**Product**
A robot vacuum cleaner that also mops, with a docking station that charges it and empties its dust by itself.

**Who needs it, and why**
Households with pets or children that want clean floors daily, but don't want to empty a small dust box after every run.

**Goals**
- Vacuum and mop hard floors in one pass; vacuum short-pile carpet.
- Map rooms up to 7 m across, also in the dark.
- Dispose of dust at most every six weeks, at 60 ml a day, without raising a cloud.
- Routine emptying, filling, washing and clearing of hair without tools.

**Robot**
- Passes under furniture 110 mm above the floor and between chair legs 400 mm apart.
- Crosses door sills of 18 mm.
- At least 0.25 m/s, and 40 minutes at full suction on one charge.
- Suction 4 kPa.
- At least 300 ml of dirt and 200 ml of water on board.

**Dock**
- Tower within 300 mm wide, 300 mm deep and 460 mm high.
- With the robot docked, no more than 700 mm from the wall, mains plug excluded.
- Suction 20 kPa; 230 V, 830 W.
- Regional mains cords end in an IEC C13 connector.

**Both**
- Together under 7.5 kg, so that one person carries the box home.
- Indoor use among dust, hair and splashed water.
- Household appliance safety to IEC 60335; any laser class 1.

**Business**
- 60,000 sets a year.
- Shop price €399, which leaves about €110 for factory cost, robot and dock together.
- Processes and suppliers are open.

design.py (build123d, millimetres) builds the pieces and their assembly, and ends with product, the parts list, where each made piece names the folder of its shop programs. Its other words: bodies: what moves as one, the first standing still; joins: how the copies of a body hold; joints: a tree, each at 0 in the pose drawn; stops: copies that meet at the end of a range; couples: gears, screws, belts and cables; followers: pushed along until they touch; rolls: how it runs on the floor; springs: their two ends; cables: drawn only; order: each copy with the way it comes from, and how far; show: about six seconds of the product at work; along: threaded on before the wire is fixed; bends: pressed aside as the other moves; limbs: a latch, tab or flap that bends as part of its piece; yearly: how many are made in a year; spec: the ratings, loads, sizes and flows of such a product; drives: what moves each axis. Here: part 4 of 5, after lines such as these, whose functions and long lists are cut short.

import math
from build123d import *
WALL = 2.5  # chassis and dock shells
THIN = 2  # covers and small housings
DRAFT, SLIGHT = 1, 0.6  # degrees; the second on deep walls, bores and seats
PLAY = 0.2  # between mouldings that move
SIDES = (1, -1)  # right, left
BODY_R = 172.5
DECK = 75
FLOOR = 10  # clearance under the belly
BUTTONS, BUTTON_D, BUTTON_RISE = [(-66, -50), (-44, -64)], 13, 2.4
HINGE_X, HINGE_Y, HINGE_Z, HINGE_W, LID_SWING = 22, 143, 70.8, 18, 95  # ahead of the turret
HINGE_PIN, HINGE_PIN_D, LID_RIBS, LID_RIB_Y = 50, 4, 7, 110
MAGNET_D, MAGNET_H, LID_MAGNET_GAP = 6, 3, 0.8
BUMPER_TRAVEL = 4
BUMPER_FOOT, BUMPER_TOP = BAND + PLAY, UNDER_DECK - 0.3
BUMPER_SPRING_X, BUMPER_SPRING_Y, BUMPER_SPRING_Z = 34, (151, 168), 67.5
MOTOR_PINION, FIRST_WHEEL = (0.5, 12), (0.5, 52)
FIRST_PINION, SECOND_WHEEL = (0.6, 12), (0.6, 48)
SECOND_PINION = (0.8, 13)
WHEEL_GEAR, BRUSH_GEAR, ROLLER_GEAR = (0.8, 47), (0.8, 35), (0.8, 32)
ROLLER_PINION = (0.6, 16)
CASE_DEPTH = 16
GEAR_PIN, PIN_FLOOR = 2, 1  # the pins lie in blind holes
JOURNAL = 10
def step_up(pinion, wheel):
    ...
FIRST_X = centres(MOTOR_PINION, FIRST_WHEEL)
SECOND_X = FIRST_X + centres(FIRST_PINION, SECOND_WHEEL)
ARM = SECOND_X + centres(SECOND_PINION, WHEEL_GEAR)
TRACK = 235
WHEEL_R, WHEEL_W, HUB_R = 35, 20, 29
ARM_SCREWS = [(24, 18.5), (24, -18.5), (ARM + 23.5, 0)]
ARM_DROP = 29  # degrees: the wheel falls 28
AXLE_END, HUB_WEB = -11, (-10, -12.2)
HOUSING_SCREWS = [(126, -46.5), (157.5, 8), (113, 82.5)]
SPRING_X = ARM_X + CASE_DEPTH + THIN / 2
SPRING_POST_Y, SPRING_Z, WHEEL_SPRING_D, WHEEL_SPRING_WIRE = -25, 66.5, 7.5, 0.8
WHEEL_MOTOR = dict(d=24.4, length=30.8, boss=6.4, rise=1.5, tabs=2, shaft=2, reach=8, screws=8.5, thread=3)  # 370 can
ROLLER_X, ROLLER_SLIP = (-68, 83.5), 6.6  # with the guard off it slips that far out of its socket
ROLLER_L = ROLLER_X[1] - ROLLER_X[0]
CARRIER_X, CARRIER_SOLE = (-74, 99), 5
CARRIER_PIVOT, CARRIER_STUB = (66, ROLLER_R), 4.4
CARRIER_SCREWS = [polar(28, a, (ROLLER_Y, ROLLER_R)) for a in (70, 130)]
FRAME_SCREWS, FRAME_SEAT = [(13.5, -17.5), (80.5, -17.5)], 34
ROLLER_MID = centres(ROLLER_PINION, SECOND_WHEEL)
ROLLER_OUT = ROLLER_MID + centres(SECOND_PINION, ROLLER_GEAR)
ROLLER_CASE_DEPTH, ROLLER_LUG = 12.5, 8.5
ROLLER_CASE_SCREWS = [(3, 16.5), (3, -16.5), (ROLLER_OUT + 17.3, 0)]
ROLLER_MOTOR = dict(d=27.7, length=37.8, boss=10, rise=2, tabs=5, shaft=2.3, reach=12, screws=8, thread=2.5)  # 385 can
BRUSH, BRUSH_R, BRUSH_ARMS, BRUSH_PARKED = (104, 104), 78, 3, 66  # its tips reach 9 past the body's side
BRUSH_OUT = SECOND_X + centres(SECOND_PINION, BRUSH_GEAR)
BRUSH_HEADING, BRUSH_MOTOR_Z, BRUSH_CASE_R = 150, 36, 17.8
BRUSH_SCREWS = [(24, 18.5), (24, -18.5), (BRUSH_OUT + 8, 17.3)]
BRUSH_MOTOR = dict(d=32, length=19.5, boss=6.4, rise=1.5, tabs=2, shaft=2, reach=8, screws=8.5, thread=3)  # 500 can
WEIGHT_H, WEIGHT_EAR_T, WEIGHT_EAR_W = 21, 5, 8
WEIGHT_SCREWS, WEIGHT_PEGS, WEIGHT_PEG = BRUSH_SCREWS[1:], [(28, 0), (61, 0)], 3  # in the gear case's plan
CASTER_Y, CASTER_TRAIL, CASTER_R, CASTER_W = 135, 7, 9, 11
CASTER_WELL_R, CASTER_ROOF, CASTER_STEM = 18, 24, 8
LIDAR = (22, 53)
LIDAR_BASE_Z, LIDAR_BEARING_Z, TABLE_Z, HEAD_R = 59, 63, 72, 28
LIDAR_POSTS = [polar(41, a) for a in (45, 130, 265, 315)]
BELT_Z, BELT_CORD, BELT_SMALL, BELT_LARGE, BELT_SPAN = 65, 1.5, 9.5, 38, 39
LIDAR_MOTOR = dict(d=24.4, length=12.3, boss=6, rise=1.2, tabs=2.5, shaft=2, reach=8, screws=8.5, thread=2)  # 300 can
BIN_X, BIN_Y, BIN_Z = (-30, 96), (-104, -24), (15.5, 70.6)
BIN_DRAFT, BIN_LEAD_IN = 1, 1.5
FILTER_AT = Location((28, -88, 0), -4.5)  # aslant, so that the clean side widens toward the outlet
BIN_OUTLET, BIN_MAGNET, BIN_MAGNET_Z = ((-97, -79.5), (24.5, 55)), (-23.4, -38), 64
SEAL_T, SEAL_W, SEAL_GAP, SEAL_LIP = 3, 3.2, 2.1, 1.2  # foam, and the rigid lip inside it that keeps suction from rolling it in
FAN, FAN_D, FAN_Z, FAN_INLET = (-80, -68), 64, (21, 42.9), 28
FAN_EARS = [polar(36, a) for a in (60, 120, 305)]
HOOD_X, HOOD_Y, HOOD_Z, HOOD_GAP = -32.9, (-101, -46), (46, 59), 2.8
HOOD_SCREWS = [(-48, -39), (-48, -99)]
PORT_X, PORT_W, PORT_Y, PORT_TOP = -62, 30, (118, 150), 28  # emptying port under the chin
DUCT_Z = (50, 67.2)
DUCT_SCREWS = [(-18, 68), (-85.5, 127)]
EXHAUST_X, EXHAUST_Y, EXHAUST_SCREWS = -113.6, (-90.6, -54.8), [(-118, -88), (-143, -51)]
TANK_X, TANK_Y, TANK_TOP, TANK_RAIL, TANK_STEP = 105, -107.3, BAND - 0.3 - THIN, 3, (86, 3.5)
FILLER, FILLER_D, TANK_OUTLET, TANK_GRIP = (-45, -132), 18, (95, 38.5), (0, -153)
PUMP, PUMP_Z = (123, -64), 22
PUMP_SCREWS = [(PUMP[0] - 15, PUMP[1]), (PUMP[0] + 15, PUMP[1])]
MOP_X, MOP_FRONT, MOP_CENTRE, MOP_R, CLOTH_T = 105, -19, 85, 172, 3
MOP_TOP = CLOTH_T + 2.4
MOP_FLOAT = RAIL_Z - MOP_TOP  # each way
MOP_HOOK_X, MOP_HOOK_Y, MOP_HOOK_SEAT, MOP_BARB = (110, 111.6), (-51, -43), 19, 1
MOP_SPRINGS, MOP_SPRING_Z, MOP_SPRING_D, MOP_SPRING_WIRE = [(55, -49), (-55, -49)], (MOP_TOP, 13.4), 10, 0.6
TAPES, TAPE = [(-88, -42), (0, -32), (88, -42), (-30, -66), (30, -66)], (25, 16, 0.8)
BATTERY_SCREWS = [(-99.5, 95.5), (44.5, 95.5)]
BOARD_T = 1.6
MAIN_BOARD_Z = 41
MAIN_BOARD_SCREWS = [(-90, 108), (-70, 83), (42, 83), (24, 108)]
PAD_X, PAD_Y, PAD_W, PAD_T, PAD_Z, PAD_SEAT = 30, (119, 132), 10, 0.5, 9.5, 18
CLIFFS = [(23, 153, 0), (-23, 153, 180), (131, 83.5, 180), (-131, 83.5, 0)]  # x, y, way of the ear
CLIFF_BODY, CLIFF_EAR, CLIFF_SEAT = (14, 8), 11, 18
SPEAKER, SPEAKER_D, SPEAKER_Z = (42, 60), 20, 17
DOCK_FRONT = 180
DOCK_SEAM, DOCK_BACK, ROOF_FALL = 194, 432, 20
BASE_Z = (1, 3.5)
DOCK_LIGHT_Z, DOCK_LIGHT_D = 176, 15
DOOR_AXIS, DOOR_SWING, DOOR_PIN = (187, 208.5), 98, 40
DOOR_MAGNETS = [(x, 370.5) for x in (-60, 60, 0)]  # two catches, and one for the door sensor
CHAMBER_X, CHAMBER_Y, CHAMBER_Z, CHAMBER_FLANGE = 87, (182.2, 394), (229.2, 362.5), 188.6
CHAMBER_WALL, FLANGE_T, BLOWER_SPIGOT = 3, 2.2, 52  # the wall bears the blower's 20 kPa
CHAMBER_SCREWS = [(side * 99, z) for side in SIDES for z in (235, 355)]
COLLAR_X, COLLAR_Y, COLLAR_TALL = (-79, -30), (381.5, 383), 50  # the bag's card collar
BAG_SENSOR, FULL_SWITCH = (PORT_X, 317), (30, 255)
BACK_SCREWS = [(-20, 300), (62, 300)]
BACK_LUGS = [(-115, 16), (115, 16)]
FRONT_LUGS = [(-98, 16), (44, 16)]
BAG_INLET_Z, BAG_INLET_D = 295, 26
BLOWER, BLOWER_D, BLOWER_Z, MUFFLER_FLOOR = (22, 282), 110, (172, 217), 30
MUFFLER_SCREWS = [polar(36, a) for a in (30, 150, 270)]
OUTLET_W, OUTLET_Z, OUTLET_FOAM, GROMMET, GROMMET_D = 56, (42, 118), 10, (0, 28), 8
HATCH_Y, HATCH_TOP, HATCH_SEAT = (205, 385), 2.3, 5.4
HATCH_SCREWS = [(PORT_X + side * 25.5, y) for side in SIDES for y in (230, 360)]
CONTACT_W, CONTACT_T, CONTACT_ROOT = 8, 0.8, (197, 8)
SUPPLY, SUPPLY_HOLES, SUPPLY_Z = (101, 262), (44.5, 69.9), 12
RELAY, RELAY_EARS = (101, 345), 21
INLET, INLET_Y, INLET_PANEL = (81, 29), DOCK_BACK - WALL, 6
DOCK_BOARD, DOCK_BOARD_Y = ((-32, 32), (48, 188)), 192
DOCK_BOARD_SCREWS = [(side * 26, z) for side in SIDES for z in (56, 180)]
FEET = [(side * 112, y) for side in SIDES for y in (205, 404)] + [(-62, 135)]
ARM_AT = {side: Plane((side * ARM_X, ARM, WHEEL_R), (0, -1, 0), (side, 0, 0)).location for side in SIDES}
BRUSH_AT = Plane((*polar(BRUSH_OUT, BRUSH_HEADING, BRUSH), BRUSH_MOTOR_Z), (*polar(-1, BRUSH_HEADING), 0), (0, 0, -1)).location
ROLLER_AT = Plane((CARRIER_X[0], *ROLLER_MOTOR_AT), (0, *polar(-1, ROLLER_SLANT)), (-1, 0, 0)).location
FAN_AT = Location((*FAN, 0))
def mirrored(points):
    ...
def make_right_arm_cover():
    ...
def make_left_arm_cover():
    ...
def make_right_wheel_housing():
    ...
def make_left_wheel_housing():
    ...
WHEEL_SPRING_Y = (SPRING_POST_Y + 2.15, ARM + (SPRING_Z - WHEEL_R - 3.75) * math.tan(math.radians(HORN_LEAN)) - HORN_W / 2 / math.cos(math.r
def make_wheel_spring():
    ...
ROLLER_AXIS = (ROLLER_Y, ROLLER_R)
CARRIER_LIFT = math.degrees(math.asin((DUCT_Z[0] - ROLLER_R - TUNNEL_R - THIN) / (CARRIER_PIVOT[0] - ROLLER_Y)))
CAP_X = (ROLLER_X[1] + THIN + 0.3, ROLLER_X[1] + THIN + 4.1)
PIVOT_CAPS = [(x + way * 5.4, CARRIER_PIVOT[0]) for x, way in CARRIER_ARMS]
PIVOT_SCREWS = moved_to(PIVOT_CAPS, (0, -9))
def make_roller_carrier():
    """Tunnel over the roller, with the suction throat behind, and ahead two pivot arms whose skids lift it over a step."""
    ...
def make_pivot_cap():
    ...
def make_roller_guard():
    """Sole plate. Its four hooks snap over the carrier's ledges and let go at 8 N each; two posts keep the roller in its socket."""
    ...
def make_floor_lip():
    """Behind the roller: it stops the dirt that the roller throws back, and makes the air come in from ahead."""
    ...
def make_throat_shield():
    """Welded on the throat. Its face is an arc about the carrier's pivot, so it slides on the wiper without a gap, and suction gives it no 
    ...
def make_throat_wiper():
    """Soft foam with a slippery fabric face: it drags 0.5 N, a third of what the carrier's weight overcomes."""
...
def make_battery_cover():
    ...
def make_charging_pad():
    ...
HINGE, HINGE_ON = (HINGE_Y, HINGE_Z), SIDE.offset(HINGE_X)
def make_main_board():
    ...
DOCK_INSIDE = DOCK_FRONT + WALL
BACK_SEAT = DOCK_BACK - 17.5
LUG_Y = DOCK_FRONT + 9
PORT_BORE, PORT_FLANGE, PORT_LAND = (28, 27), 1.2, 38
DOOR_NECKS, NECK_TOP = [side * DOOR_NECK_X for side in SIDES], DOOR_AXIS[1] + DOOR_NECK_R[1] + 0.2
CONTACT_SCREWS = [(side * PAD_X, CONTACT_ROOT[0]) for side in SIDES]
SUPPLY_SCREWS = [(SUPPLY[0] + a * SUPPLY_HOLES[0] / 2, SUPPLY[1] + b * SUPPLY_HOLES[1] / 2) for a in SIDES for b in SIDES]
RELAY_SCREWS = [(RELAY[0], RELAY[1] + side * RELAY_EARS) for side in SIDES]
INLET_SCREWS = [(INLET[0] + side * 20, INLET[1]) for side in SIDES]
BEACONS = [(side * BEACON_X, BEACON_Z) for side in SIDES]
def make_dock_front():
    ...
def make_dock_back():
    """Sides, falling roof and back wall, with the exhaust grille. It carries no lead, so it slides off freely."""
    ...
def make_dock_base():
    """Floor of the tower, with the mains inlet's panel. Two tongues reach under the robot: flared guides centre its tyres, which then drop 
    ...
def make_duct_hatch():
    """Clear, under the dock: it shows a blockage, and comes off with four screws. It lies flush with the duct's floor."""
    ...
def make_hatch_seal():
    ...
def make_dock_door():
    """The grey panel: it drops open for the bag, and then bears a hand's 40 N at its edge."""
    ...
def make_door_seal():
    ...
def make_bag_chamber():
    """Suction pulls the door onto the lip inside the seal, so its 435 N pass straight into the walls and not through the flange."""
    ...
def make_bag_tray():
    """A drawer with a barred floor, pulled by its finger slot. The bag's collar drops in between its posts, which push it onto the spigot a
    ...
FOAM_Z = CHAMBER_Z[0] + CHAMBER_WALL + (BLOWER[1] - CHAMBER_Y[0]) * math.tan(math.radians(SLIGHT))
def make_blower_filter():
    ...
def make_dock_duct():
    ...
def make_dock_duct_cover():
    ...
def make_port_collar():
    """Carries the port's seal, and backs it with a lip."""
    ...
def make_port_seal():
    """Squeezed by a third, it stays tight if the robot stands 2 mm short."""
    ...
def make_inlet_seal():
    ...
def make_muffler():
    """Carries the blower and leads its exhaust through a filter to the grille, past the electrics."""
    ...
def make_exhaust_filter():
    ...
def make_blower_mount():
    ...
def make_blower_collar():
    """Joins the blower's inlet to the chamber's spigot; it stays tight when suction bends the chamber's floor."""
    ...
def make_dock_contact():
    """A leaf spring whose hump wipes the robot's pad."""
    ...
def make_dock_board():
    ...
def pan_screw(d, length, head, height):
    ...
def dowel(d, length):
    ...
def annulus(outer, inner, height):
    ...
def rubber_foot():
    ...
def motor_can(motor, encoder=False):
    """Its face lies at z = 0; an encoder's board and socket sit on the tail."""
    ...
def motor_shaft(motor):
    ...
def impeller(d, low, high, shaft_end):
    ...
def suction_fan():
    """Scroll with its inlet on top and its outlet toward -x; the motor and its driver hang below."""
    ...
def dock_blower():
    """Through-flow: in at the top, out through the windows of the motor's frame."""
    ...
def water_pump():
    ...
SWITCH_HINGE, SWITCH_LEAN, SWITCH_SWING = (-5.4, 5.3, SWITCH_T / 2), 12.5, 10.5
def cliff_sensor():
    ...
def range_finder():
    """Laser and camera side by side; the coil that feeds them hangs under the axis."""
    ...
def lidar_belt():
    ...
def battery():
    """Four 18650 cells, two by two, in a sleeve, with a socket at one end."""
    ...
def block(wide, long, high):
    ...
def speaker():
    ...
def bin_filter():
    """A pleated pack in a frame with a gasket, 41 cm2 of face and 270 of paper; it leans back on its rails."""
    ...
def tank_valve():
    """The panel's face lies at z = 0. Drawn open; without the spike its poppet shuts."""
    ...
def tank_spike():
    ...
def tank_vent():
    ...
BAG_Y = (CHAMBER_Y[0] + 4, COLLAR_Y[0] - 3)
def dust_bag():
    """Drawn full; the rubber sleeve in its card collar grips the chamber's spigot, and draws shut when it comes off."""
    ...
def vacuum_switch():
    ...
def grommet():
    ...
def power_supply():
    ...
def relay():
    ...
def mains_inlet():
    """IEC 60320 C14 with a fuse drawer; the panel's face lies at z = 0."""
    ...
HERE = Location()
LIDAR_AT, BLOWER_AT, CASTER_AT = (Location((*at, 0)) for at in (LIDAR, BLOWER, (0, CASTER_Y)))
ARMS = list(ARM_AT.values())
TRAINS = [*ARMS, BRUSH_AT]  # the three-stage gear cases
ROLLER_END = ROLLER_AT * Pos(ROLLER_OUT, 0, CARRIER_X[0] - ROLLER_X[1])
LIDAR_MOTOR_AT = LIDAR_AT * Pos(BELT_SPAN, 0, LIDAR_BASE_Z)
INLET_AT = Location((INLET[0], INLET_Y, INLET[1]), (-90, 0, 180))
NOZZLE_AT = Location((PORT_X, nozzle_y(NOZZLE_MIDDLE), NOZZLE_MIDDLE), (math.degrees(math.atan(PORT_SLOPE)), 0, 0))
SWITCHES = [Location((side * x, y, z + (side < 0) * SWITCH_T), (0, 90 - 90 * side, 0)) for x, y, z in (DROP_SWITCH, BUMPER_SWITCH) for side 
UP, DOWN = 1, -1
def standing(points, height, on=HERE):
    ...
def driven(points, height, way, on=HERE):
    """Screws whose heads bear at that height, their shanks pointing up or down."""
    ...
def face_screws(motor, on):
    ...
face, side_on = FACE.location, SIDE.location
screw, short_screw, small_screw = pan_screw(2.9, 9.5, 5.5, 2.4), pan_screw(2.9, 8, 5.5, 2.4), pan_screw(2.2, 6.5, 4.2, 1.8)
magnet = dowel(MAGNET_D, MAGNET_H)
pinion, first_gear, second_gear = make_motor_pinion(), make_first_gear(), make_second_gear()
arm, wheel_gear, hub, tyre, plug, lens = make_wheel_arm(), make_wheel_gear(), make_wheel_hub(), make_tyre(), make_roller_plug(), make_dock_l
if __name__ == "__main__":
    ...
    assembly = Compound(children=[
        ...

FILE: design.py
        ARM_AT[1] * make_right_arm_cover(),  # Right arm cover-1
        ARM_AT[-1] * make_left_arm_cover(),  # Left arm cover-1
        *[at * small_screw for on in ARMS for at in driven(ARM_SCREWS, CASE_DEPTH + THIN, DOWN, on)],  # Arm screw
        *[at * motor_can(WHEEL_MOTOR, encoder=True) for at in ARMS],  # Wheel motor
        *[at * motor_shaft(WHEEL_MOTOR) for at in ARMS],  # Wheel motor shaft
        *[at * pan_screw(3, 5, 5.6, 2.4) for on in TRAINS for at in face_screws(WHEEL_MOTOR, on)],  # Motor screw
        *[at * pinion for at in TRAINS],  # Motor pinion
        *[at * Pos(FIRST_X, 0) * first_gear for at in TRAINS],  # First gear
        *[at * Pos(SECOND_X, 0) * second_gear for at in TRAINS],  # Second gear
        *[at * Pos(x, 0, PIN_FLOOR) * dowel(GEAR_PIN, CASE_DEPTH + THIN) for at in TRAINS for x in (FIRST_X, SECOND_X)],  # Gear pin
        *[at * Pos(ARM, 0) * wheel_gear for at in ARMS],  # Wheel gear
        *[at * Pos(ARM, 0, -1) * annulus(12.9, JOURNAL, 5) for at in ARMS],  # Wheel bearing inner
        *[at * Pos(ARM, 0, -1) * annulus(19, 13, 5) for at in ARMS],  # Wheel bearing outer
        *[at * Pos(ARM, 0, -1) * hub for at in ARMS],  # Wheel hub
        *[at * Pos(ARM, 0, -1) * tyre for at in ARMS],  # Tyre
        *[at * screw for on in ARMS for at in driven([(ARM, 0)], HUB_WEB[1] - 1, UP, on)],  # Hub screw
        HERE * make_right_wheel_housing(),  # Right wheel housing-1
        HERE * make_left_wheel_housing(),  # Left wheel housing-1
        *[at * screw for at in driven(mirrored(HOUSING_SCREWS), WHEEL_R + THIN, DOWN)],  # Housing screw
        *[Location((side * SPRING_X, WHEEL_SPRING_Y[0], SPRING_Z), (-90, 0, 0)) * make_wheel_spring() for side in SIDES],  # Wheel spring
        CASTER_AT * make_caster_fork(),  # Caster fork-1
        CASTER_AT * side_on * Pos(*CASTER_AXLE) * make_caster_roller(),  # Caster roller-1
        CASTER_AT * side_on * Pos(*CASTER_AXLE, -8) * dowel(3, 16),  # Caster axle-1
        CASTER_AT * Pos(0, 0, CASTER_TOP + PLAY) * annulus(9, 4.3, 0.8),  # Caster washer-1
        CASTER_AT * Pos(0, 0, CASTER_TOP + PLAY + 0.8) * screw,  # Caster screw-1
        HERE * make_roller_carrier(),  # Roller carrier-1
        HERE * make_roller_guard(),  # Roller guard-1
        side_on * Pos(0, 0, ROLLER_X[0]) * make_floor_lip(),  # Floor lip-1
        HERE * make_throat_shield(),  # Throat shield-1
        HERE * make_throat_frame(),  # Throat frame-1
        HERE * make_throat_wiper(),  # Throat wiper-1
        Location((0, BIN_Y[1] + SEAL_GAP, BIN_Z[1]), (-BIN_DRAFT, 0, 0)) * face * Pos(0, -BIN_Z[1]) * make_throat_seal(),  # Throat seal-1
        *[at * screw for at in driven(FRAME_SCREWS, FRAME_SEAT + WALL, DOWN)],  # Frame screw
        *[at * make_pivot_cap() for at in standing(PIVOT_CAPS, CARRIER_PIVOT[1])],  # Pivot cap
        *[at * screw for at in driven(PIVOT_SCREWS, CARRIER_PIVOT[1] + THIN, DOWN)],  # Pivot screw
        ROLLER_AT * make_roller_gear_case(),  # Roller gear case-1
        ROLLER_AT * make_roller_gear_cover(),  # Roller gear cover-1
        *[at * small_screw for at in driven(ROLLER_CASE_SCREWS, ROLLER_CASE_DEPTH + THIN, DOWN, ROLLER_AT)],  # Roller cover screw
        *[at * screw for at in driven(CARRIER_SCREWS, CARRIER_X[0] - ROLLER_LUG, UP, side_on)],  # Carrier screw
        ROLLER_AT * motor_can(ROLLER_MOTOR),  # Roller motor-1
        ROLLER_AT * motor_shaft(ROLLER_MOTOR),  # Roller motor shaft-1
        *[at * pan_screw(2.5, 5, 5, 2.1) for at in face_screws(ROLLER_MOTOR, ROLLER_AT)],  # Roller motor screw
        ROLLER_AT * make_roller_pinion(),  # Roller pinion-1
        ROLLER_AT * Location((ROLLER_MID, 0, CASE_DEPTH + THIN), (180, 0, 0)) * second_gear,  # Second gear-4
        ROLLER_AT * Pos(ROLLER_MID, 0) * dowel(GEAR_PIN, 14),  # Roller gear pin-1
        ROLLER_AT * Pos(ROLLER_OUT, 0) * make_roller_gear(),  # Roller gear-1
        ROLLER_END * make_roller_core(),  # Roller core-1
        ROLLER_END * make_roller_sleeve(),  # Roller sleeve-1
        ROLLER_END * Pos(0, 0, ROLLER_L) * plug,  # Roller plug-1
        ROLLER_END * Rot(180, 0, 0) * plug,  # Roller plug-2
        side_on * Pos(*ROLLER_AXIS, CAP_X[0]) * make_roller_cap(),  # Roller cap-1
        BRUSH_AT * make_brush_gear_case(),  # Brush gear case-1
        BRUSH_AT * make_brush_gear_cover(),  # Brush gear cover-1
        *[at * pan_screw(2.9, 25, 5.5, 2.4) for at in driven(BRUSH_SCREWS[:1], 0, UP, BRUSH_AT)],  # Brush case screw
        Pos(0, 0, BRUSH_MOTOR_Z) * make_counterweight(),  # Counterweight-1
        *[at * pan_screw(2.9, 30, 5.5, 2.4) for at in driven(WEIGHT_SCREWS, -WEIGHT_EAR_T, UP, BRUSH_AT)],  # Counterweight screw
        BRUSH_AT * motor_can(BRUSH_MOTOR),  # Brush motor-1
        BRUSH_AT * motor_shaft(BRUSH_MOTOR),  # Brush motor shaft-1
        BRUSH_AT * Pos(BRUSH_OUT, 0) * make_brush_gear(),  # Brush gear-1
        Location((*BRUSH, 0), BRUSH_PARKED) * make_side_brush(),  # Side brush-1
        LIDAR_AT * make_lidar_base(),  # Lidar base-1
        *[at * screw for at in driven(LIDAR_POSTS, LIDAR_BASE_Z, UP, LIDAR_AT)],  # Lidar screw
        LIDAR_MOTOR_AT * motor_can(LIDAR_MOTOR),  # Lidar motor-1
        LIDAR_MOTOR_AT * motor_shaft(LIDAR_MOTOR),  # Lidar motor shaft-1
        *[at * pan_screw(2, 4, 4, 1.6) for at in face_screws(LIDAR_MOTOR, LIDAR_MOTOR_AT)],  # Lidar motor screw
        LIDAR_AT * Pos(BELT_SPAN, 0) * make_lidar_pulley(),  # Lidar pulley-1
        LIDAR_AT * Pos(0, 0, BELT_Z) * lidar_belt(),  # Lidar belt-1
        LIDAR_AT * Pos(0, 0, LIDAR_BEARING_Z) * annulus(23.8, 20, 7),  # Lidar bearing inner-1
        LIDAR_AT * Pos(0, 0, LIDAR_BEARING_Z) * annulus(32, 23.9, 7),  # Lidar bearing outer-1
        LIDAR_AT * Pos(0, 0, LIDAR_BEARING_Z + 5) * annulus(15, 2, 2),  # Lidar coil-1
        LIDAR_AT * Pos(*INDEX_SENSOR, 63.5) * dowel(4, 5.5),  # Index sensor-1
        LIDAR_AT * make_turntable(),  # Turntable-1
        LIDAR_AT * range_finder(),  # Range finder-1
        *[at * small_screw for at in driven(CORE_SCREWS, CORE_Z + 1.6, DOWN, LIDAR_AT)],  # Range finder screw
        LIDAR_AT * make_lidar_head(),  # Lidar head-1
        LIDAR_AT * make_turret(),  # Turret-1
        LIDAR_AT * make_turret_ring(),  # Turret ring-1
        HERE * make_bin(),  # Bin-1
        HERE * make_bin_lid(),  # Bin lid-1
        FILTER_AT * bin_filter(),  # Bin filter-1
        Pos(*BIN_MAGNET, BIN_MAGNET_Z) * magnet,  # Bin magnet-1
        HERE * make_emptying_duct(),  # Emptying duct-1
        HERE * make_emptying_duct_cover(),  # Emptying duct cover-1
        HERE * make_flap_valve(),  # Flap valve-1
        face * Pos(0, 0, -FLAP_SEAT) * make_flap_seat(),  # Flap seat-1
        face * Pos(0, 0, SEAT_T - FLAP_SEAT) * make_flap_seal(),  # Flap seal-1
        *[at * screw for at in driven(DUCT_SCREWS, DUCT_Z[0] + THIN, DOWN)],  # Duct screw
        FAN_AT * suction_fan(),  # Suction fan-1
        FAN_AT * impeller(54, FAN_Z[0] + 5.5, FAN_Z[1] - 3, FAN_Z[0] - 4.9),  # Fan impeller-1
        *[at * screw for at in driven(FAN_EARS, FAN_Z[0] + THIN, DOWN, FAN_AT)],  # Fan screw
        Pos(*FAN, FAN_Z[1]) * make_fan_seal(),  # Fan seal-1
        HERE * make_fan_hood(),  # Fan hood-1
        Location((BIN_X[0] - HOOD_GAP, 0, BIN_Z[1]), (0, -BIN_DRAFT, 0)) * side_on * Pos(0, -BIN_Z[1]) * make_hood_seal(),  # Hood seal-1
        *[at * screw for at in driven(HOOD_SCREWS, HOOD_EAR[1] - 0.15, DOWN)],  # Hood screw
        HERE * make_exhaust_cover(),  # Exhaust cover-1
        *[at * screw for at in driven(EXHAUST_SCREWS, FAN_Z[1] + THIN, DOWN)],  # Exhaust screw
        HERE * make_tank(),  # Tank-1
        HERE * make_tank_lid(),  # Tank lid-1
        Pos(*FILLER, FILLER_SEAT) * make_tank_plug(),  # Tank plug-1
        Pos(*FILLER, FILLER_SEAT) * tank_vent(),  # Tank vent-1
        face * Pos(*TANK_OUTLET, -VALVE_Y) * tank_valve(),  # Tank valve-1
        face * Pos(*TANK_OUTLET, -SPIKE_Y) * tank_spike(),  # Tank spike-1
        Pos(*PUMP) * water_pump(),  # Water pump-1
        *[at * screw for at in driven(PUMP_SCREWS, PUMP_SEAT + THIN, DOWN)],  # Pump screw
        HERE * make_drip_rail(),  # Drip rail-1
        HERE * make_mop_plate(),  # Mop plate-1
        HERE * make_mop_cloth(),  # Mop cloth-1
        *[at * block(*TAPE) for at in standing(TAPES, CLOTH_T)],  # Hook tape
        *[at * make_mop_spring() for at in standing(MOP_SPRINGS, MOP_TOP)],  # Mop spring
        HERE * battery(),  # Battery-1
        Pos(*BATTERY_LEAD, BATTERY_PLUG_Z[0]) * block(*BATTERY_PLUG, BATTERY_PLUG_Z[1] - BATTERY_PLUG_Z[0]),  # Battery plug-1
        HERE * make_battery_cover(),  # Battery cover-1
        *[at * screw for at in driven(BATTERY_SCREWS, BATTERY_SEAT - THIN, UP)],  # Battery screw
        Pos(0, 0, MAIN_BOARD_Z) * make_main_board(),  # Main board-1
        *[at * short_screw for at in driven(MAIN_BOARD_SCREWS, MAIN_BOARD_Z + BOARD_T, DOWN)],  # Main board screw
        *[Pos(x, 0) * make_charging_pad() for x, _ in PAD_SCREWS],  # Charging pad
        *[at * short_screw for at in driven(PAD_SCREWS, PAD_SEAT + PAD_T, DOWN)],  # Pad screw
        *[Location((x, y, 0), way) * cliff_sensor() for x, y, way in CLIFFS],  # Cliff sensor
        *[at * short_screw for at in driven(CLIFF_SCREWS, CLIFF_SEAT + THIN, DOWN)],  # Cliff screw
        Pos(*SPEAKER, SPEAKER_Z) * speaker(),  # Speaker-1
        HERE * make_dock_base(),  # Dock base-1
        *[at * rubber_foot() for at in standing(FEET, BASE_Z[0])],  # Foot
        HERE * make_dock_front(),  # Dock front-1
        HERE * make_dock_back(),  # Dock back-1
        *[at * short_screw for at in driven(FRONT_LUGS, -LUG_Y - FLANGE_T, UP, face)],  # Front screw
        *[at * screw for at in driven(BACK_SCREWS + BACK_LUGS, -BACK_SEAT - WALL, UP, face)],  # Back screw
        face * Pos(0, DOCK_LIGHT_Z, -DOCK_INSIDE) * lens,  # Dock light-1
        *[at * lens for at in standing(BEACONS, -DOCK_INSIDE, face)],  # Beacon window
        face * Pos(0, 0, -DOCK_BOARD_Y - BOARD_T) * make_dock_board(),  # Dock board-1
        *[at * screw for at in driven(DOCK_BOARD_SCREWS, -DOCK_BOARD_Y - BOARD_T, UP, face)],  # Dock board screw
        HERE * make_dock_door(),  # Dock door-1
        face * Pos(0, 0, -CHAMBER_Y[0]) * make_door_seal(),  # Door seal-1
        *[side_on * Pos(*DOOR_AXIS, x - DOOR_PIN / 2) * dowel(3, DOOR_PIN) for x in DOOR_NECKS],  # Door pin
        *[at * magnet for at in standing(DOOR_MAGNETS, -DOCK_FRONT - 1.2, face)],  # Door magnet
        *[at * magnet for at in standing(DOOR_MAGNETS[:2], -DOCK_FRONT - 1.4 - MAGNET_H, face)],  # Catch magnet
        face * Pos(*DOOR_MAGNETS[2], -DOCK_FRONT - 1.4 - MAGNET_H) * magnet,  # Door sensor-1
        HERE * make_bag_chamber(),  # Bag chamber-1
        *[at * short_screw for at in driven(CHAMBER_SCREWS, -CHAMBER_FLANGE - FLANGE_T, UP, face)],  # Chamber screw
        Location((*BLOWER, FOAM_Z), (SLIGHT, 0, 0)) * make_blower_filter(),  # Blower filter-1
        face * Pos(*BAG_SENSOR, -COLLAR_Y[1] - 9.5) * dowel(4, 5.5),  # Bag sensor-1
        face * Pos(*FULL_SWITCH, -CHAMBER_Y[1]) * vacuum_switch(),  # Bag full switch-1
        HERE * make_bag_tray(),  # Bag tray-1
        HERE * dust_bag(),  # Dust bag-1
        HERE * make_dock_duct(),  # Dock duct-1
        HERE * make_dock_duct_cover(),  # Dock duct cover-1
        HERE * make_duct_hatch(),  # Duct hatch-1
        Pos(0, 0, HATCH_TOP) * make_hatch_seal(),  # Hatch seal-1
        *[at * short_screw for at in driven(HATCH_SCREWS, HATCH_SEAT - 1.8, UP)],  # Hatch screw
        NOZZLE_AT * make_port_collar(),  # Port collar-1
        NOZZLE_AT * Pos(0, 0, PORT_FLANGE) * make_port_seal(),  # Port seal-1
        face * Pos(PORT_X, BAG_INLET_Z, -CHAMBER_Y[1] - 4) * make_inlet_seal(),  # Inlet seal-1
        BLOWER_AT * make_muffler(),  # Muffler-1
        BLOWER_AT * Pos(*GROMMET, MUFFLER_FLOOR) * grommet(),  # Grommet-1
        face * Pos(BLOWER[0], 0, WALL - DOCK_BACK) * make_exhaust_filter(),  # Exhaust filter-1
        *[at * screw for at in driven(MUFFLER_SCREWS, MUFFLER_FLOOR + 2.4, DOWN, BLOWER_AT)],  # Muffler screw
        Pos(*BLOWER, BLOWER_Z[0]) * make_blower_mount(),  # Blower mount-1
        BLOWER_AT * dock_blower(),  # Blower-1
        BLOWER_AT * impeller(99, BLOWER_Z[0] + 25, BLOWER_Z[1] - 4, BLOWER_Z[0] - 69.9),  # Blower impeller-1
        Pos(*BLOWER, BLOWER_Z[1]) * make_blower_collar(),  # Blower collar-1
        *[Pos(x, 0) * make_dock_contact() for x, _ in CONTACT_SCREWS],  # Dock contact
        *[at * pan_screw(2.9, 6.5, 5.5, 2.4) for at in driven(CONTACT_SCREWS, CONTACT_ROOT[1] + CONTACT_T, DOWN)],  # Contact screw
        Pos(*SUPPLY, SUPPLY_Z) * power_supply(),  # Power supply-1
        *[at * short_screw for at in driven(SUPPLY_SCREWS, SUPPLY_Z + BOARD_T, DOWN)],  # Supply screw
        Pos(*RELAY, SUPPLY_Z) * relay(),  # Relay-1
        *[at * screw for at in driven(RELAY_SCREWS, SUPPLY_Z + THIN, DOWN)],  # Relay screw
        INLET_AT * mains_inlet(),  # Mains inlet-1
        *[at * screw for at in driven(INLET_SCREWS, -INLET_Y - 3, UP, face)],  # Inlet screw
    ])


# ======== The product

WHITE, GREY, DARK, BLACK, GREEN = "#f4f5f8 plastic", "#9b9ca0 plastic", "#272a2f plastic", "black plastic", "#1e9948 plastic"
IVORY, RUBBER, FOAM = "#ece8dc plastic", "black rubber", "#3a3a3c foam"
X, Y, Z = [1, 0, 0], [0, 1, 0], [0, 0, 1]
HANDS = {1: "right", -1: "left"}


def made(material, finish, *names, **more):
    return {name: {"folder": name.lower().replace(" ", "_"), "material": material, "finish": finish, **more} for name in names}


def standard(part, *names):
    return {name: {"bought": part} for name in names}


def unit(title, material, finish, grams, **more):
    return {"bought": title, "material": material, "finish": finish, "grams": grams, **more}


def motor_unit(name, title, motor, grams):
    pitch = {2: 0.4, 2.5: 0.45, 3: 0.5}[motor["thread"]]
    threads = [{"male": False, "d": motor["thread"], "pitch": pitch, "from": [0, side * motor["screws"], 0], "to": [0, side * motor["screws"], -4]} for side in SIDES]
    return {name: unit(title, "steel", "zinc steel", grams - 1, threads=threads), f"{name} shaft": unit(title, "steel", "steel", 1 if motor["length"] > 20 else 0.5)}


def each(name, last, first=1):
    return [f"{name}-{n}" for n in range(first, last + 1)]


def one(*names):
    return [f"{name}-1" for name in names]


def point(on, x=0, y=0, z=0):
    return [round(v, 3) for v in (on * Pos(x, y, z)).position]


def against(way):
    return [-v for v in way]


def hinge(name, on, at, axis, **more):
    return {"name": name, "type": "hinge", "on": on, "moves": name, "at": list(at), "axis": axis, **more}


def slide(name, on, at, axis, travel, **more):
    return {"name": name, "type": "slide", "on": on, "moves": name, "at": list(at), "axis": axis, "range": [0, travel], **more}


def put(copies, way=None, travel=30, **more):
    return {"put": copies if isinstance(copies, list) else [copies], **({"from": way, "travel": travel} if way else {}), **more}


def group(name, *steps):
    return {"group": name, "steps": list(steps)}


MICROSWITCH, KEY = "lever microswitch SPDT 12.8 x 5.8, 3 A", "SMD tact switch 6 x 6, 5 high, 1.6 N, 50 mA"
FAN_UNIT, BLOWER_UNIT = "brushless suction fan motor with driver, 14.4 V 36 W, 26000 rpm, 4000 Pa", "through-flow vacuum blower motor with fan, 230 V 800 W, 30000 rpm, 20 kPa, with thermal cut-out"
pieces = {
    **made("ABS", DARK, "Chassis", "Battery cover", "Wheel hub", "Right wheel housing", "Left wheel housing", "Roller carrier", "Roller guard"),
    **made("acetal (POM)", DARK, "Wheel arm", "Right arm cover", "Left arm cover", "Roller gear case", "Roller gear cover", "Brush gear case", "Brush gear cover"),
    **made("ABS", DARK, "Lidar base", "Turntable", "Lidar head", "Emptying duct", "Emptying duct cover", "Fan hood", "Mop plate", "Tank", "Tank lid"),
    **made("ABS", DARK, "Throat shield", "Throat frame", "Flap seat", "Exhaust cover", "Drip rail"),
    **made("ABS", WHITE, "Top shell", "Lid"),
    **made("ABS", GREY, "Rear band", "Bumper", "Bin lid", "Roller core"),
    **made("ABS", "clear", "Bin", "Duct hatch"),
    **made("ABS", "#c9cacc plastic", "Button"),
    **made("ABS V0", WHITE, "Dock front", "Dock back", "Dock base"),
    **made("ABS V0", GREY, "Bag chamber"),
    **made("ABS", GREY, "Dock duct", "Dock duct cover", "Port collar", "Bag tray"),
    **made("PP V0", BLACK, "Muffler"),
    **made("PC", "#aeb1bb plastic", "Dock door"),
    **made("PC", "#16181b plastic", "Turret", "Bumper window"),
    **made("PC", GREEN, "Turret ring"),
    **made("acrylic", GREEN, "Light guide"),
    **made("acrylic", GREEN, "Dock light", folder="dock_lens"),
    **made("acrylic", "#16181b plastic", "Beacon window", folder="dock_lens"),
    **made("acetal (POM)", IVORY, "Motor pinion", "Second gear", "Lidar pulley", "Roller plug", "Pivot cap", "Caster roller"),
    **made("PA6", IVORY, "First gear", "Wheel gear", "Brush gear", "Roller gear", "Roller pinion", "Roller cap"),
    **made("PA6", BLACK, "Caster fork"),
    **made("rubber NR", RUBBER, "Tyre"),
    **made("rubber EPDM", RUBBER, "Floor lip", "Flap valve", "Blower mount", "Blower collar"),
    **made("silicone", "grey rubber", "Tank plug", "Roller sleeve"),
    **made("TPE", "grey rubber", "Side brush"),
    **made("foam", FOAM, "Hood seal", "Fan seal", "Flap seal", "Throat seal", "Throat wiper", "Door seal", "Port seal", "Inlet seal", "Hatch seal"),  # soft polyurethane: 4 kPa at a third of squeeze
    **made("foam", FOAM, "Blower filter", "Exhaust filter"),
    **made("fabric", "#c8ccd2 fabric", "Mop cloth"),
    **made("sintered steel", "black paint", "Counterweight"),
    **made("brass C260", "nickel", "Charging pad"),
    **made("phosphor bronze", "nickel", "Dock contact", flexible=True),
    **made("stainless steel 304", "stainless steel", "Wheel spring", "Bumper spring", "Mop spring"),
    **made("FR4", "green", "Main board", "Button board", "Dock board"),
    **standard("TAPPING 2.9x9.5", *[f"{use} screw" for use in ("Case", "Sensor", "Hub", "Housing", "Caster", "Pivot", "Carrier", "Lidar", "Duct", "Fan", "Hood", "Frame", "Exhaust", "Pump", "Battery", "Back", "Dock board", "Muffler", "Relay", "Inlet")]),
    **standard("TAPPING 2.9x8", *[f"{use} screw" for use in ("Button board", "Main board", "Pad", "Cliff", "Front", "Chamber", "Supply", "Hatch")]),
    **standard("TAPPING 2.9x6.5", "Contact screw"),
    **standard("TAPPING 2.9x25", "Brush case screw"),
    **standard("TAPPING 2.9x30", "Counterweight screw"),
    **standard("TAPPING 2.2x6.5", "Arm screw", "Roller cover screw", "Range finder screw"),
    **standard("TAPPING 2x10", "Switch screw"),
    **standard("ISO7045 M3x5", "Motor screw"),  # all motor screws come with a locking patch; the tapping screws lock themselves
    **standard("ISO7045 M2.5x5", "Roller motor screw"),
    **standard("ISO7045 M2x4", "Lidar motor screw"),
    **standard("ISO7089 M4", "Caster washer"),
    **standard("ISO2338 2x18", "Gear pin"),
    **standard("ISO2338 2x14", "Roller gear pin"),
    **standard(f"ISO2338 3x{DOOR_PIN}", "Door pin"),
    "Caster axle": unit("pin with a knurled end, 3 x 16", "stainless steel", "stainless steel", 0.9),
    "Lid pin": unit(f"hinge pin with a knurled middle, {HINGE_PIN_D} x {HINGE_PIN}", "steel", "zinc steel", 4.9),
    **standard("BEARING 6800", "Wheel bearing inner", "Wheel bearing outer"),
    **standard("BEARING 6804", "Lidar bearing inner", "Lidar bearing outer"),

    **standard("MAGNET 6x3", "Lid magnet", "Deck magnet", "Door magnet", "Catch magnet", "Bin magnet"),
    **standard("FOOT 12x1", "Foot"),
    **motor_unit("Wheel motor", "brushed DC motor 370 with Hall encoder and knurled shaft, 12 V, 6000 rpm, 5 W", WHEEL_MOTOR, 58),
    **motor_unit("Roller motor", "brushed DC motor RS-385 with knurled shaft, 12 V, 9500 rpm, 8 W", ROLLER_MOTOR, 75),
    **motor_unit("Brush motor", "flat brushed DC motor 500 with knurled shaft, 12 V, 9000 rpm, 2 W", BRUSH_MOTOR, 45),
    **motor_unit("Lidar motor", "flat brushed DC motor RF-300 with knurled shaft, 6 V, 5000 rpm, 0.3 W", LIDAR_MOTOR, 21.6),
    "Suction fan": unit(FAN_UNIT, "PBT-GF30", BLACK, 172),
    "Fan impeller": unit(FAN_UNIT, "PBT-GF30", IVORY, 8),
    "Blower": unit(BLOWER_UNIT, "steel", "zinc steel", 880),
    "Blower impeller": unit(BLOWER_UNIT, "aluminium", "aluminium", 65),
    "Water pump": unit("diaphragm water pump with anti-siphon valve, 5 V 1 W, 60 ml/min", "ABS", IVORY, 28),
    "Switch": unit(MICROSWITCH, "pbt", BLACK, 0.5),
    "Switch lever": unit(MICROSWITCH, "stainless steel 301", "stainless steel", 0.1),
    "Key switch": unit(KEY, "PA6", BLACK, 0.2),
    "Key plunger": unit(KEY, "PA6", BLACK, 0.03),
    "Cliff sensor": unit("infrared cliff sensor 3.3 V, 20 mA", "PC", BLACK, 2),
    "Wall sensor": unit("infrared wall sensor 3.3 V, 20 mA", "PC", BLACK, 2),
    "Obstacle sensor": unit("infrared obstacle and beacon sensor module 3.3 V, 60 mA, I2C", "PC", BLACK, 6),
    "Range finder": unit("laser triangulation range finder, class 1, 8 m, fed by induction, optical data link", "PC", BLACK, 28),
    "Lidar coil": unit("inductive power coil with driver and data photodiode, 5 V 1.5 W", "ferrite", "copper", 2),
    "Index sensor": unit("reflective optical sensor 4 mm, 3.3 V", "PC", BLACK, 0.2),
    "Door sensor": unit("Hall switch in a 6 mm button, 5 V", "PA6", BLACK, 0.2),
    "Lidar belt": unit("round drive belt 1.5 mm, endless, 150 long", "TPU", "#d98a2b rubber", 0.3, flexible=True),
    "Bag sensor": unit("reflective optical sensor 4 mm, 5 V", "PC", BLACK, 0.2),
    "Bag full switch": unit("vacuum switch, closes at 14 kPa, 24 V 0.1 A, 4 mm port", "PBT-GF30", BLACK, 4),
    "Tank valve": unit("self-closing hose coupling, socket for a 4 mm plug, with EPDM seals", "ABS", IVORY, 0.5),
    "Tank spike": unit("hose coupling plug 4 mm, panel mounted, with barb", "acetal (POM)", IVORY, 0.3),
    "Tank vent": unit("duckbill air valve 4 mm", "silicone", "grey rubber", 0.05),
    "Grommet": unit(f"cable grommet for a hole of {GROMMET_D}", "rubber EPDM", RUBBER, 0.4),
    "Battery": unit("lithium-ion battery 4S1P 18650, 14.4 V 3200 mAh, with protection and thermistor", "lithium-ion", "#2a62b8 plastic", 200),
    "Battery plug": unit("latching plug, 3 poles at 3 mm, 5 A", "PA6", BLACK, 0.6),
    "Hook tape": unit("self-adhesive hook tape 25 x 16", "PA6", BLACK, 0.15),
    "Speaker": unit("loudspeaker 20 mm, 8 ohm, 1 W", "steel", BLACK, 3),
    "Bin filter": unit("pleated filter H11 with mesh pre-screen, 96 x 53 x 10", "paper", "white paper", 16),
    "Dust bag": unit("fleece dust bag 3.2 l with card collar and rubber sleeve", "fabric", "white fabric", 25),
    "Power supply": unit("switch-mode power supply board 230 V to 24 V, 30 W, class II", "FR4", "green", 68),
    "Relay": unit("flange relay 230 V 16 A, coil 24 V, with tabs", "PBT-GF30", BLACK, 32),
    "Mains inlet": unit("IEC appliance inlet C14, 10 A, with fuse, screwed, 4.8 mm tabs", "PA6", BLACK, 18),
}

ROLLER_CASE = [*one("Roller gear case", "Roller gear cover", "Roller motor", "Roller gear pin"), *each("Roller cover screw", 3), *each("Roller motor screw", 2)]
DOCK_PIECES = one("Dock base", "Dock front", "Dock back", "Dock light", "Dock board", "Door sensor", "Door seal", "Bag chamber", "Bag sensor", "Bag full switch", "Blower filter", "Exhaust filter")
DOCK_PIECES += one("Dock duct", "Dock duct cover", "Duct hatch", "Hatch seal", "Port collar", "Grommet") + each("Beacon window", 2)
DOCK_PIECES += one("Port seal", "Inlet seal", "Muffler", "Blower mount", "Blower", "Blower collar", "Power supply", "Relay", "Mains inlet") + each("Foot", len(FEET)) + each("Dock contact", 2)
DOCK_PIECES += each("Catch magnet", 2) + each("Door pin", 2)
DOCK_PIECES += [copy for use, count in (("Front", 2), ("Back", 4), ("Dock board", 4), ("Chamber", 4), ("Muffler", 3), ("Contact", 2), ("Supply", 4), ("Relay", 2), ("Inlet", 2), ("Hatch", 4)) for copy in each(f"{use} screw", count)]
bodies = {
    "chassis": one("Chassis"),
    "caster": one("Caster fork", "Caster axle", "Caster washer", "Caster screw"),
    "caster roller": one("Caster roller"),
    "carrier": [*one("Roller carrier", "Roller guard", "Floor lip", "Throat shield", "Roller cap"), *ROLLER_CASE, *each("Carrier screw", 2)],
    "roller": [*one("Roller core", "Roller sleeve", "Roller gear"), *each("Roller plug", 2)],
    "roller second gear": ["Second gear-4"],
    "roller rotor": one("Roller motor shaft", "Roller pinion"),
    "side brush": one("Brush gear", "Side brush"),
    "lidar": [*one("Turntable", "Lidar bearing outer", "Range finder", "Lidar head"), *each("Range finder screw", 2)],
    "lidar rotor": one("Lidar motor shaft", "Lidar pulley"),
    "fan": one("Fan impeller"),
    "bumper": one("Bumper", "Bumper window"),
    "lid": [*one("Lid", "Lid pin"), *each("Lid magnet", 2)],
    "bin": one("Bin", "Bin lid", "Bin filter", "Bin magnet"),
    "tank": one("Tank", "Tank lid", "Tank plug", "Tank vent", "Tank valve"),
    "mop": [*one("Mop plate", "Mop cloth"), *each("Hook tape", len(TAPES))],
    "dock": DOCK_PIECES,
    "blower": one("Blower impeller"),
    "door": [*one("Dock door"), *each("Door magnet", 3)],
    "bag": one("Bag tray", "Dust bag"),
}
joins = [[f"{a}-1", f"{b}-1", how] for a, b, how in (
    ("Caster axle", "Caster fork", "press"), ("Roller guard", "Roller carrier", "snap"), ("Side brush", "Brush gear", "snap"), ("Throat shield", "Roller carrier", "weld"), ("Roller gear pin", "Roller gear case", "press"),
    ("Roller pinion", "Roller motor shaft", "press"), ("Lidar pulley", "Lidar motor shaft", "press"), ("Lidar bearing inner", "Lidar base", "glue"), ("Lidar bearing outer", "Turntable", "glue"),
    ("Lidar coil", "Lidar base", "glue"), ("Index sensor", "Lidar base", "glue"), ("Lidar head", "Turntable", "glue"), ("Turret ring", "Turret", "weld"), ("Bumper window", "Bumper", "weld"),
    ("Lid pin", "Lid", "press"), ("Light guide", "Top shell", "glue"), ("Bin lid", "Bin", "snap"), ("Emptying duct cover", "Emptying duct", "weld"), ("Flap valve", "Emptying duct", "glue"),
    ("Hood seal", "Fan hood", "glue"), ("Fan seal", "Suction fan", "glue"), ("Tank lid", "Tank", "weld"), ("Tank plug", "Tank lid", "press"), ("Floor lip", "Roller guard", "glue"), ("Speaker", "Chassis", "glue"),
    ("Flap seat", "Flap valve", "glue"), ("Flap seal", "Flap seat", "glue"), ("Throat seal", "Throat frame", "glue"), ("Throat wiper", "Throat frame", "glue"), ("Roller sleeve", "Roller core", "press"),
    ("Bin magnet", "Bin lid", "glue"), ("Tank valve", "Tank", "glue"), ("Tank vent", "Tank plug", "press"), ("Tank spike", "Chassis", "press"), ("Drip rail", "Chassis", "weld"),
    ("Dock light", "Dock front", "glue"), ("Door sensor", "Dock front", "glue"), ("Door seal", "Bag chamber", "glue"), ("Bag sensor", "Bag chamber", "glue"), ("Bag full switch", "Bag chamber", "glue"),
    ("Dust bag", "Bag tray", "rests"), ("Hatch seal", "Duct hatch", "glue"), ("Port collar", "Dock duct", "glue"), ("Grommet", "Muffler", "press"), ("Exhaust filter", "Dock back", "glue"),
    ("Dock duct cover", "Dock duct", "weld"), ("Port seal", "Port collar", "glue"), ("Inlet seal", "Bag chamber", "glue"), ("Blower collar", "Blower", "glue"), ("Blower collar", "Bag chamber", "press"),
    ("Blower mount", "Blower", "press"), ("Blower mount", "Muffler", "press"), ("Blower filter", "Bag chamber", "rests"),
)]
for name, count, holder, how in (("Roller plug", 2, "Roller core", "press"), ("Lid magnet", 2, "Lid", "glue"), ("Deck magnet", 2, "Top shell", "glue"), ("Key switch", 2, "Button board", "solder"),
                                 ("Beacon window", 2, "Dock front", "glue"), ("Door magnet", 3, "Dock door", "glue"), ("Catch magnet", 2, "Dock front", "glue"), ("Hook tape", len(TAPES), "Mop plate", "glue"), ("Foot", len(FEET), "Dock base", "glue")):
    joins += [[copy, f"{holder}-1", how] for copy in each(name, count)]
joins += [["Mop cloth-1", tape, "glue"] for tape in each("Hook tape", len(TAPES))]
joins += [["Battery plug-1", "Battery-1", "press"]]
CATCH_BEND, HOOK_BEND = 3, 4
joints = [
    hinge("caster", "chassis", (0, CASTER_Y, CASTER_ROOF), Z),
    hinge("caster roller", "caster", (0, CASTER_Y - CASTER_TRAIL, CASTER_R), X),
    hinge("carrier", "chassis", (0, *CARRIER_PIVOT), against(X), range=[0, round(CARRIER_LIFT, 1)], holds_by="load"),  # its weight keeps it on its rests until the floor lifts it
    hinge("roller", "carrier", (0, *ROLLER_AXIS), X),
    hinge("roller second gear", "carrier", point(ROLLER_AT, ROLLER_MID), X),
    hinge("roller rotor", "carrier", point(ROLLER_AT), X),
    hinge("side brush", "chassis", (*BRUSH, FLOOR), Z, after={"dock": 300}),
    hinge("lidar", "chassis", (*LIDAR, TABLE_Z), Z),
    hinge("lidar rotor", "chassis", point(LIDAR_MOTOR_AT), Z),
    hinge("fan", "chassis", (*FAN, FAN_Z[0]), Z),
    slide("bumper", "chassis", (0, BODY_R, BUMPER_FOOT), against(Y), BUMPER_TRAVEL),
    hinge("lid", "chassis", (HINGE_X, *HINGE), against(X), range=[0, LID_SWING], holds_by="hand"),  # magnets hold it shut, and open it leans past centre
    slide("bin", "chassis", (0, BIN_Y[1], BIN_Z[0]), Z, 70, comes_out=True, holds_by="hand", after={"lid": LID_SWING}),
    slide("tank", "chassis", (0, TANK_Y, TANK_TOP), against(Y), 70, comes_out=True, holds_by=one("Chassis", "Tank lid"), after={"tank catch": CATCH_BEND}),
    {**slide("mop", "chassis", (0, sum(MOP_HOOK_Y) / 2, MOP_TOP), Z, MOP_FLOAT, holds_by="load", lifted=True), "range": [-MOP_FLOAT, MOP_FLOAT]},  # the floor carries it; lifted, it hangs by its hooks
    slide("dock", "chassis", (0, DOCK_FRONT, 0), Y, 450, comes_out=True),
    hinge("blower", "dock", (*BLOWER, BLOWER_Z[0]), Z),
    hinge("door", "dock", (0, *DOOR_AXIS), X, range=[0, DOOR_SWING], holds_by="hand"),  # magnets hold it shut, and open it lies on its stop
    slide("bag", "dock", (PORT_X, BAG_Y[1], BAG_INLET_Z), against(Y), 215, comes_out=True, after={"door": 90}),
]
stops = [
    {"joint": "carrier", "at": 0, "between": one("Roller carrier", "Chassis")},
    {"joint": "mop", "at": MOP_FLOAT, "between": one("Mop plate", "Drip rail")},
    {"joint": "lid", "at": LID_SWING, "between": one("Lid", "Top shell")},
    {"joint": "door", "at": DOOR_SWING, "between": one("Dock door", "Bag chamber")},
]
couples = [
    {"follows": "roller second gear", "drive": "roller", "ratio": step_up(SECOND_PINION, ROLLER_GEAR), "between": ["Second gear-4", "Roller gear-1"]},
    {"follows": "roller rotor", "drive": "roller second gear", "ratio": step_up(ROLLER_PINION, SECOND_WHEEL), "between": ["Roller pinion-1", "Second gear-4"]},
    {"follows": "lidar rotor", "drive": "lidar", "between": one("Lidar pulley", "Turntable"), "belt": "Lidar belt-1"},
]
drives = [
    {"joint": "roller", "by": one("Roller motor", "Roller motor shaft"), "rated": 0.05, "peak": 0.2, "speed": 6600},
    {"joint": "side brush", "by": one("Brush motor", "Brush motor shaft"), "rated": 0.06, "peak": 0.25, "speed": 950},
    {"joint": "lidar", "by": one("Lidar motor", "Lidar motor shaft"), "rated": 0.002, "peak": 0.008, "speed": 2000},
    {"joint": "fan", "by": one("Suction fan", "Fan impeller"), "rated": 0.01, "peak": 0.02, "speed": 156000},
    {"joint": "blower", "by": one("Blower", "Blower impeller"), "rated": 0.15, "peak": 0.4, "speed": 180000},
]
followers, springs, modules = [], [], []


def gear_train(n, name, on, output, last_copy, last_gear, case, motor, shaft):
    """Lists the n-th three-stage train, and gives the steps that fill its case."""
    frame, way = TRAINS[n - 1], [round(v) for v in Plane(TRAINS[n - 1]).z_dir]
    axis, pins, pinion = [abs(v) for v in way], each("Gear pin", 2 * n, 2 * n - 1), f"Motor pinion-{n}"
    stages = [(f"{name} second gear", f"Second gear-{n}", SECOND_X, step_up(SECOND_PINION, last_gear)), (f"{name} first gear", f"First gear-{n}", FIRST_X, step_up(FIRST_PINION, SECOND_WHEEL)), (f"{name} rotor", pinion, 0, step_up(MOTOR_PINION, FIRST_WHEEL))]
    for (body, copy, x, ratio), (driver, driver_copy, *_) in zip(stages, [(output, last_copy), *stages]):
        bodies[body] = [copy] + [shaft] * (copy == pinion)
        joints.append(hinge(body, on, point(frame, x), axis))
        couples.append({"follows": body, "drive": driver, "ratio": ratio, "between": [copy, driver_copy]})
    joins.extend([[pinion, shaft, "press"], *[[pin, case, "press"] for pin in pins]])
    return [put([motor, shaft], against(way), 40), *[put(copies, way) for copies in (each("Motor screw", 2 * n, 2 * n - 1), pinion, pins, f"First gear-{n}", f"Second gear-{n}")], put(last_copy, way, 40)]


for n, (side, hand) in enumerate(HANDS.items(), 1):
    arm, wheel, out, cover, housing = f"{hand} arm", f"{hand} wheel", [side, 0, 0], f"{hand.title()} arm cover-1", f"{hand.title()} wheel housing-1"
    case, motor, shaft, gear, inner, outer, hub, tyre, hub_screw = (f"{name}-{n}" for name in ("Wheel arm", "Wheel motor", "Wheel motor shaft", "Wheel gear", "Wheel bearing inner", "Wheel bearing outer", "Wheel hub", "Tyre", "Hub screw"))
    cover_screws = each("Arm screw", 3 * n, 3 * n - 2)
    bodies[arm] = [case, cover, motor, outer, *cover_screws, *each("Motor screw", 2 * n, 2 * n - 1), *each("Gear pin", 2 * n, 2 * n - 1)]
    bodies[wheel] = [gear, inner, hub, tyre, hub_screw]
    joints += [hinge(arm, "chassis", point(ARM_AT[side]), X, range=[0, ARM_DROP], lifted=True, after={"dock": 300}), hinge(wheel, arm, (side * TRACK / 2, 0, WHEEL_R), X)]
    joins += [[outer, case, "press"], [inner, gear, "press"], [tyre, hub, "press"]]
    stops += [{"joint": arm, "at": 0, "between": [case, housing]}, {"joint": arm, "at": ARM_DROP, "between": [cover, housing]}]
    drives.append({"joint": wheel, "by": [motor, shaft], "rated": 0.25, "peak": 1, "speed": 490})
    springs += [
        {"copy": f"Wheel spring-{n}", "from": ["chassis", [side * SPRING_X, WHEEL_SPRING_Y[0], SPRING_Z]], "to": [arm, [side * SPRING_X, WHEEL_SPRING_Y[1], SPRING_Z]]},
        {"copy": f"Bumper spring-{n}", "from": ["chassis", [side * BUMPER_SPRING_X, BUMPER_SPRING_Y[0], BUMPER_SPRING_Z]], "to": ["bumper", [side * BUMPER_SPRING_X, BUMPER_SPRING_Y[1], BUMPER_SPRING_Z]]},
        {"copy": f"Mop spring-{n}", "from": ["mop", [*MOP_SPRINGS[n - 1], MOP_SPRING_Z[0]]], "to": ["chassis", [*MOP_SPRINGS[n - 1], MOP_SPRING_Z[1]]]},
    ]
    for k, switch, presser in ((n, f"{hand} drop switch", cover), (n + 2, f"{hand} bumper switch", "Bumper-1")):
        bodies[switch] = [f"Switch lever-{k}"]
        joints.append(hinge(switch, "chassis", point(SWITCHES[k - 1], *SWITCH_HINGE), [0, 0, -side], range=[0, SWITCH_SWING]))
        followers.append({"joint": switch, "between": [f"Switch lever-{k}", presser], "toward": -1})
    filling = gear_train(n, hand, arm, wheel, gear, WHEEL_GEAR, case, motor, shaft)
    modules.append(group(f"{hand} wheel module", put(case), put([inner, outer], out), *filling, put(cover, out), put(cover_screws, out),
                         group(f"{hand} tyre on hub", put(hub), put(tyre, against(out))), put(f"@{hand} tyre on hub", against(out)), put(hub_screw, against(out))))
for n, name in enumerate(("start button", "home button"), 1):
    bodies[name] = [f"Button-{n}", f"Key plunger-{n}"]
    joins.append([f"Button-{n}", f"Key plunger-{n}", "rests"])
    joints.append(slide(name, "chassis", (*BUTTONS[n - 1], DECK), against(Z), 0.25, holds_by=[f"Key plunger-{n}", f"Key switch-{n}"]))  # the switch's own spring returns it
brush_filling = gear_train(3, "brush", "chassis", "side brush", "Brush gear-1", BRUSH_GEAR, "Brush gear case-1", "Brush motor-1", "Brush motor shaft-1")

BELOW, LEFT, BEFORE = against(Z), against(X), against(Y)
order = [
    put("Chassis-1"), put("Drip rail-1", BELOW), put("Tank spike-1", BEFORE, 80),
    group("caster", put("Caster fork-1"), put("Caster roller-1", BELOW), put("Caster axle-1", X)),
    put("@caster", BELOW, 40), put("Caster washer-1", Z), put("Caster screw-1", Z),
    put(each("Charging pad", 2), Z, 50), put(each("Pad screw", 2), Z, 50), put(each("Cliff sensor", 4), Z, 50), put(each("Cliff screw", 4), Z, 50), put("Speaker-1", Z),
    group("roller", put("Roller core-1"), put("Roller sleeve-1", X, 165), put("Roller plug-1", LEFT), put("Roller plug-2", X), put("Roller cap-1", X)),
    group("roller drive", put("Roller gear case-1"), put(one("Roller motor", "Roller motor shaft"), X), put(each("Roller motor screw", 2), LEFT), put("Roller pinion-1", LEFT), put("Roller gear pin-1", LEFT),
          put("Roller gear-1", LEFT), put("Second gear-4", LEFT), put("Roller gear cover-1", LEFT), put(each("Roller cover screw", 3), LEFT)),
    group("carrier", put("Roller carrier-1"), put("Throat shield-1", BEFORE), put("@roller drive", LEFT, 50), put(each("Carrier screw", 2), LEFT)),
    put("@carrier", Z, 60), put(each("Pivot cap", 2), Z, 40), put(each("Pivot screw", 2), Z, 45),
    group("throat frame", put("Throat frame-1"), put("Throat wiper-1", Y), put("Throat seal-1", BEFORE)), put("@throat frame", path=[[0, -8, 0], [0, 0, 50]]), put(each("Frame screw", 2), Z),
    *modules,
    put(["@right wheel module"], Z, 60), put(["@left wheel module"], Z, 60), put(one("Right wheel housing", "Left wheel housing"), Z, 40), put(each("Housing screw", 6), Z, 45),
    put(["Switch-1", "Switch lever-1"], Z), put(["Switch-2", "Switch lever-2"], Z), put(each("Switch screw", 2), Z), put(each("Wheel spring", 2), Z),
    group("brush drive", put("Brush gear case-1"), *brush_filling, put("Brush gear cover-1", BELOW)),
    put("@brush drive", Z, 50), put("Brush case screw-1", Z, 45), put("Counterweight-1", Z), put(each("Counterweight screw", 2), Z, 50),
    put(one("Suction fan", "Fan impeller"), Z, 45), put(each("Fan screw", 3), Z, 45), put("Fan seal-1", Z),
    group("hood", put("Fan hood-1"), put("Hood seal-1", X)), put("@hood", Z, 40), put(each("Hood screw", 2), Z),
    put("Exhaust cover-1", Z), put(each("Exhaust screw", 2), Z), put("Water pump-1", Z, 50), put(each("Pump screw", 2), Z, 50),
    put("Main board-1", Z), put(each("Main board screw", 4), Z),
    group("emptying duct", put("Emptying duct-1"), put("Emptying duct cover-1", Z), put("Flap valve-1", BEFORE), put("Flap seat-1", BEFORE), put("Flap seal-1", BEFORE)), put("@emptying duct", Z), put(each("Duct screw", 2), Z),
    group("bin lid", put("Bin lid-1"), put("Bin magnet-1", BELOW)), group("bin", put("Bin-1"), put("Bin filter-1", Z, 60), put("@bin lid", Z, 45)), put("@bin", Z, 60), put("Rear band-1", Z),
    group("turntable", put("Turntable-1"), put("Range finder-1", Z), put(each("Range finder screw", 2), Z), put("Lidar head-1", Z)),
    group("lidar", put("Lidar base-1"), put(one("Lidar motor", "Lidar motor shaft"), BELOW), put(each("Lidar motor screw", 2), Z), put("Lidar pulley-1", Z), put(one("Lidar coil", "Index sensor"), Z),
          put(one("Lidar bearing inner", "Lidar bearing outer"), Z), put("@turntable", Z), put("Lidar belt-1", in_place="wound")),
    group("button board", put("Button board-1"), put(["Key switch-1", "Key plunger-1"], Z), put(["Key switch-2", "Key plunger-2"], Z)),
    group("lid", put("Lid-1"), put(each("Lid magnet", 2), BELOW)),
    group("bumper", put("Bumper-1"), put("Bumper window-1", Z)),
    group("top", put("Top shell-1"), put(each("Deck magnet", 2), Z), put("@lid", Z), put("Lid pin-1", LEFT, HINGE_PIN + 2), put(["Light guide-1", *each("Button", 2)], BELOW), put("@button board", BELOW), put(each("Button board screw", 3), BELOW),
          put("Turret-1", BELOW, 40), put("Turret ring-1", Z), put("@lidar", BELOW, 50), put(each("Lidar screw", 4), BELOW), put(one("Obstacle sensor", "Wall sensor"), BELOW), put(each("Sensor screw", 3), BELOW),
          put(["Switch-3", "Switch lever-3"], BELOW), put(["Switch-4", "Switch lever-4"], BELOW), put(each("Switch screw", 4, 3), BELOW), put(each("Bumper spring", 2), BELOW), put("@bumper", BELOW)),
    put("@top", Z, 100), put(each("Case screw", 6), BELOW, 55),  # its leads are plugged in while it is held that high
    # What the user changes goes on last, from outside.
    group("battery", put("Battery-1"), put("Battery plug-1", Z)), put("@battery", BELOW), put("Battery cover-1", BELOW), put(each("Battery screw", 2), BELOW),
    put("@roller", path=[[ROLLER_SLIP, 0, 0], [0, 0, -45]]), group("guard", put("Roller guard-1"), put("Floor lip-1", BELOW)), put("@guard", BELOW),
    put("Side brush-1", BELOW),
    group("tank", put("Tank-1"), put("Tank valve-1", Y), put("Tank lid-1", Z), put("Tank plug-1", Z), put("Tank vent-1", Z)), put("@tank", BEFORE, 70),
    group("mop", put("Mop plate-1"), put(each("Hook tape", len(TAPES)), BELOW), put("Mop cloth-1", BELOW), put(each("Mop spring", 2), Z)), put("@mop", BELOW),
    group("dock duct", put("Dock duct-1"), put("Dock duct cover-1", X), put("Port collar-1", Z), put("Port seal-1", Z)),
    group("hatch", put("Duct hatch-1"), put("Hatch seal-1", Z)),
    group("door", put("Dock door-1"), put(each("Door magnet", 3), Y)),
    group("bag", put("Bag tray-1"), put("Dust bag-1", Z, 80)),
    group("chamber", put("Bag chamber-1"), put(one("Bag sensor", "Bag full switch"), Y), put("Inlet seal-1", Y), put("Door seal-1", BEFORE),
          put("Blower filter-1", path=[[0, 0, 3], [0, -150, 0]]), put("@bag", BEFORE, 215)),
    group("front", put("Dock front-1"), put(["Dock light-1", *each("Beacon window", 2)], Y), put([*each("Catch magnet", 2), "Door sensor-1"], BEFORE), put("Dock board-1", Y), put(each("Dock board screw", 4), Y),
          put("@door", turn={"at": [0, *DOOR_AXIS], "axis": X, "angle": 90}, path=[[0, 0, 17], [0, -60, 0]]), put("Door pin-1", X, DOOR_PIN + 1), put("Door pin-2", LEFT, DOOR_PIN + 1), put("@chamber", Y), put(each("Chamber screw", 4), Y)),
    group("back", put("Dock back-1"), put("Exhaust filter-1", BEFORE)),
    group("muffler", put("Muffler-1"), put("Grommet-1", BELOW)),
    group("dock", put("Dock base-1"), put(each("Foot", len(FEET)), BELOW), put([*each("Dock contact", 2), *one("Power supply", "Relay")], Z), put("@muffler", Z),
          put("Mains inlet-1", Y, 40), put(each("Inlet screw", 2), Y),
          put(each("Contact screw", 2) + each("Supply screw", 4) + each("Relay screw", 2), Z), put(each("Muffler screw", 3), Z, 200), put("Blower mount-1", Z, 50), put(one("Blower", "Blower impeller"), Z, 120),
          put("Blower collar-1", Z), put("@dock duct", Z), put("@front", Z, 120), put(each("Front screw", 2), Y, 250), put("@back", Y, 245), put(each("Back screw", 4), Y),
          put("@hatch", BELOW), put(each("Hatch screw", 4), BELOW)),
    put("@dock", Y, 220),
]


def lead(colour, *route, d=1.2, on="chassis", to=None):
    """A cable through the points given. A flat lead's d is its thickness."""
    ways = [(Vector(b) - Vector(a)).normalized() for a, b in zip(route, route[1:])]
    ways = [ways[0], *[(a + b).normalized() for a, b in zip(ways, ways[1:])], ways[-1]]
    owners = [on] * (len(route) - 1) + [to or on]
    return {"d": d, "finish": f"{colour} rubber", "through": [[body, list(at), [round(v, 3) for v in way]] for body, at, way in zip(owners, route, ways)]}


def twin(colour, *route, ends=None, d=1.1, **bodies):
    """A lead and its black return, side by side; ends: the two terminals, where they stand apart."""
    across = (Vector(route[-1]) - Vector(route[0])).cross(Vector(Z)).normalized() * (d / 2 + 0.05)
    routes = [[tuple(round(v, 2) for v in Vector(at) + across * side) for at in route] for side in SIDES]
    return [lead(shade, *points, *([end] if end else []), d=d, **bodies) for shade, points, end in zip((colour, "black"), routes, ends or (None, None))]
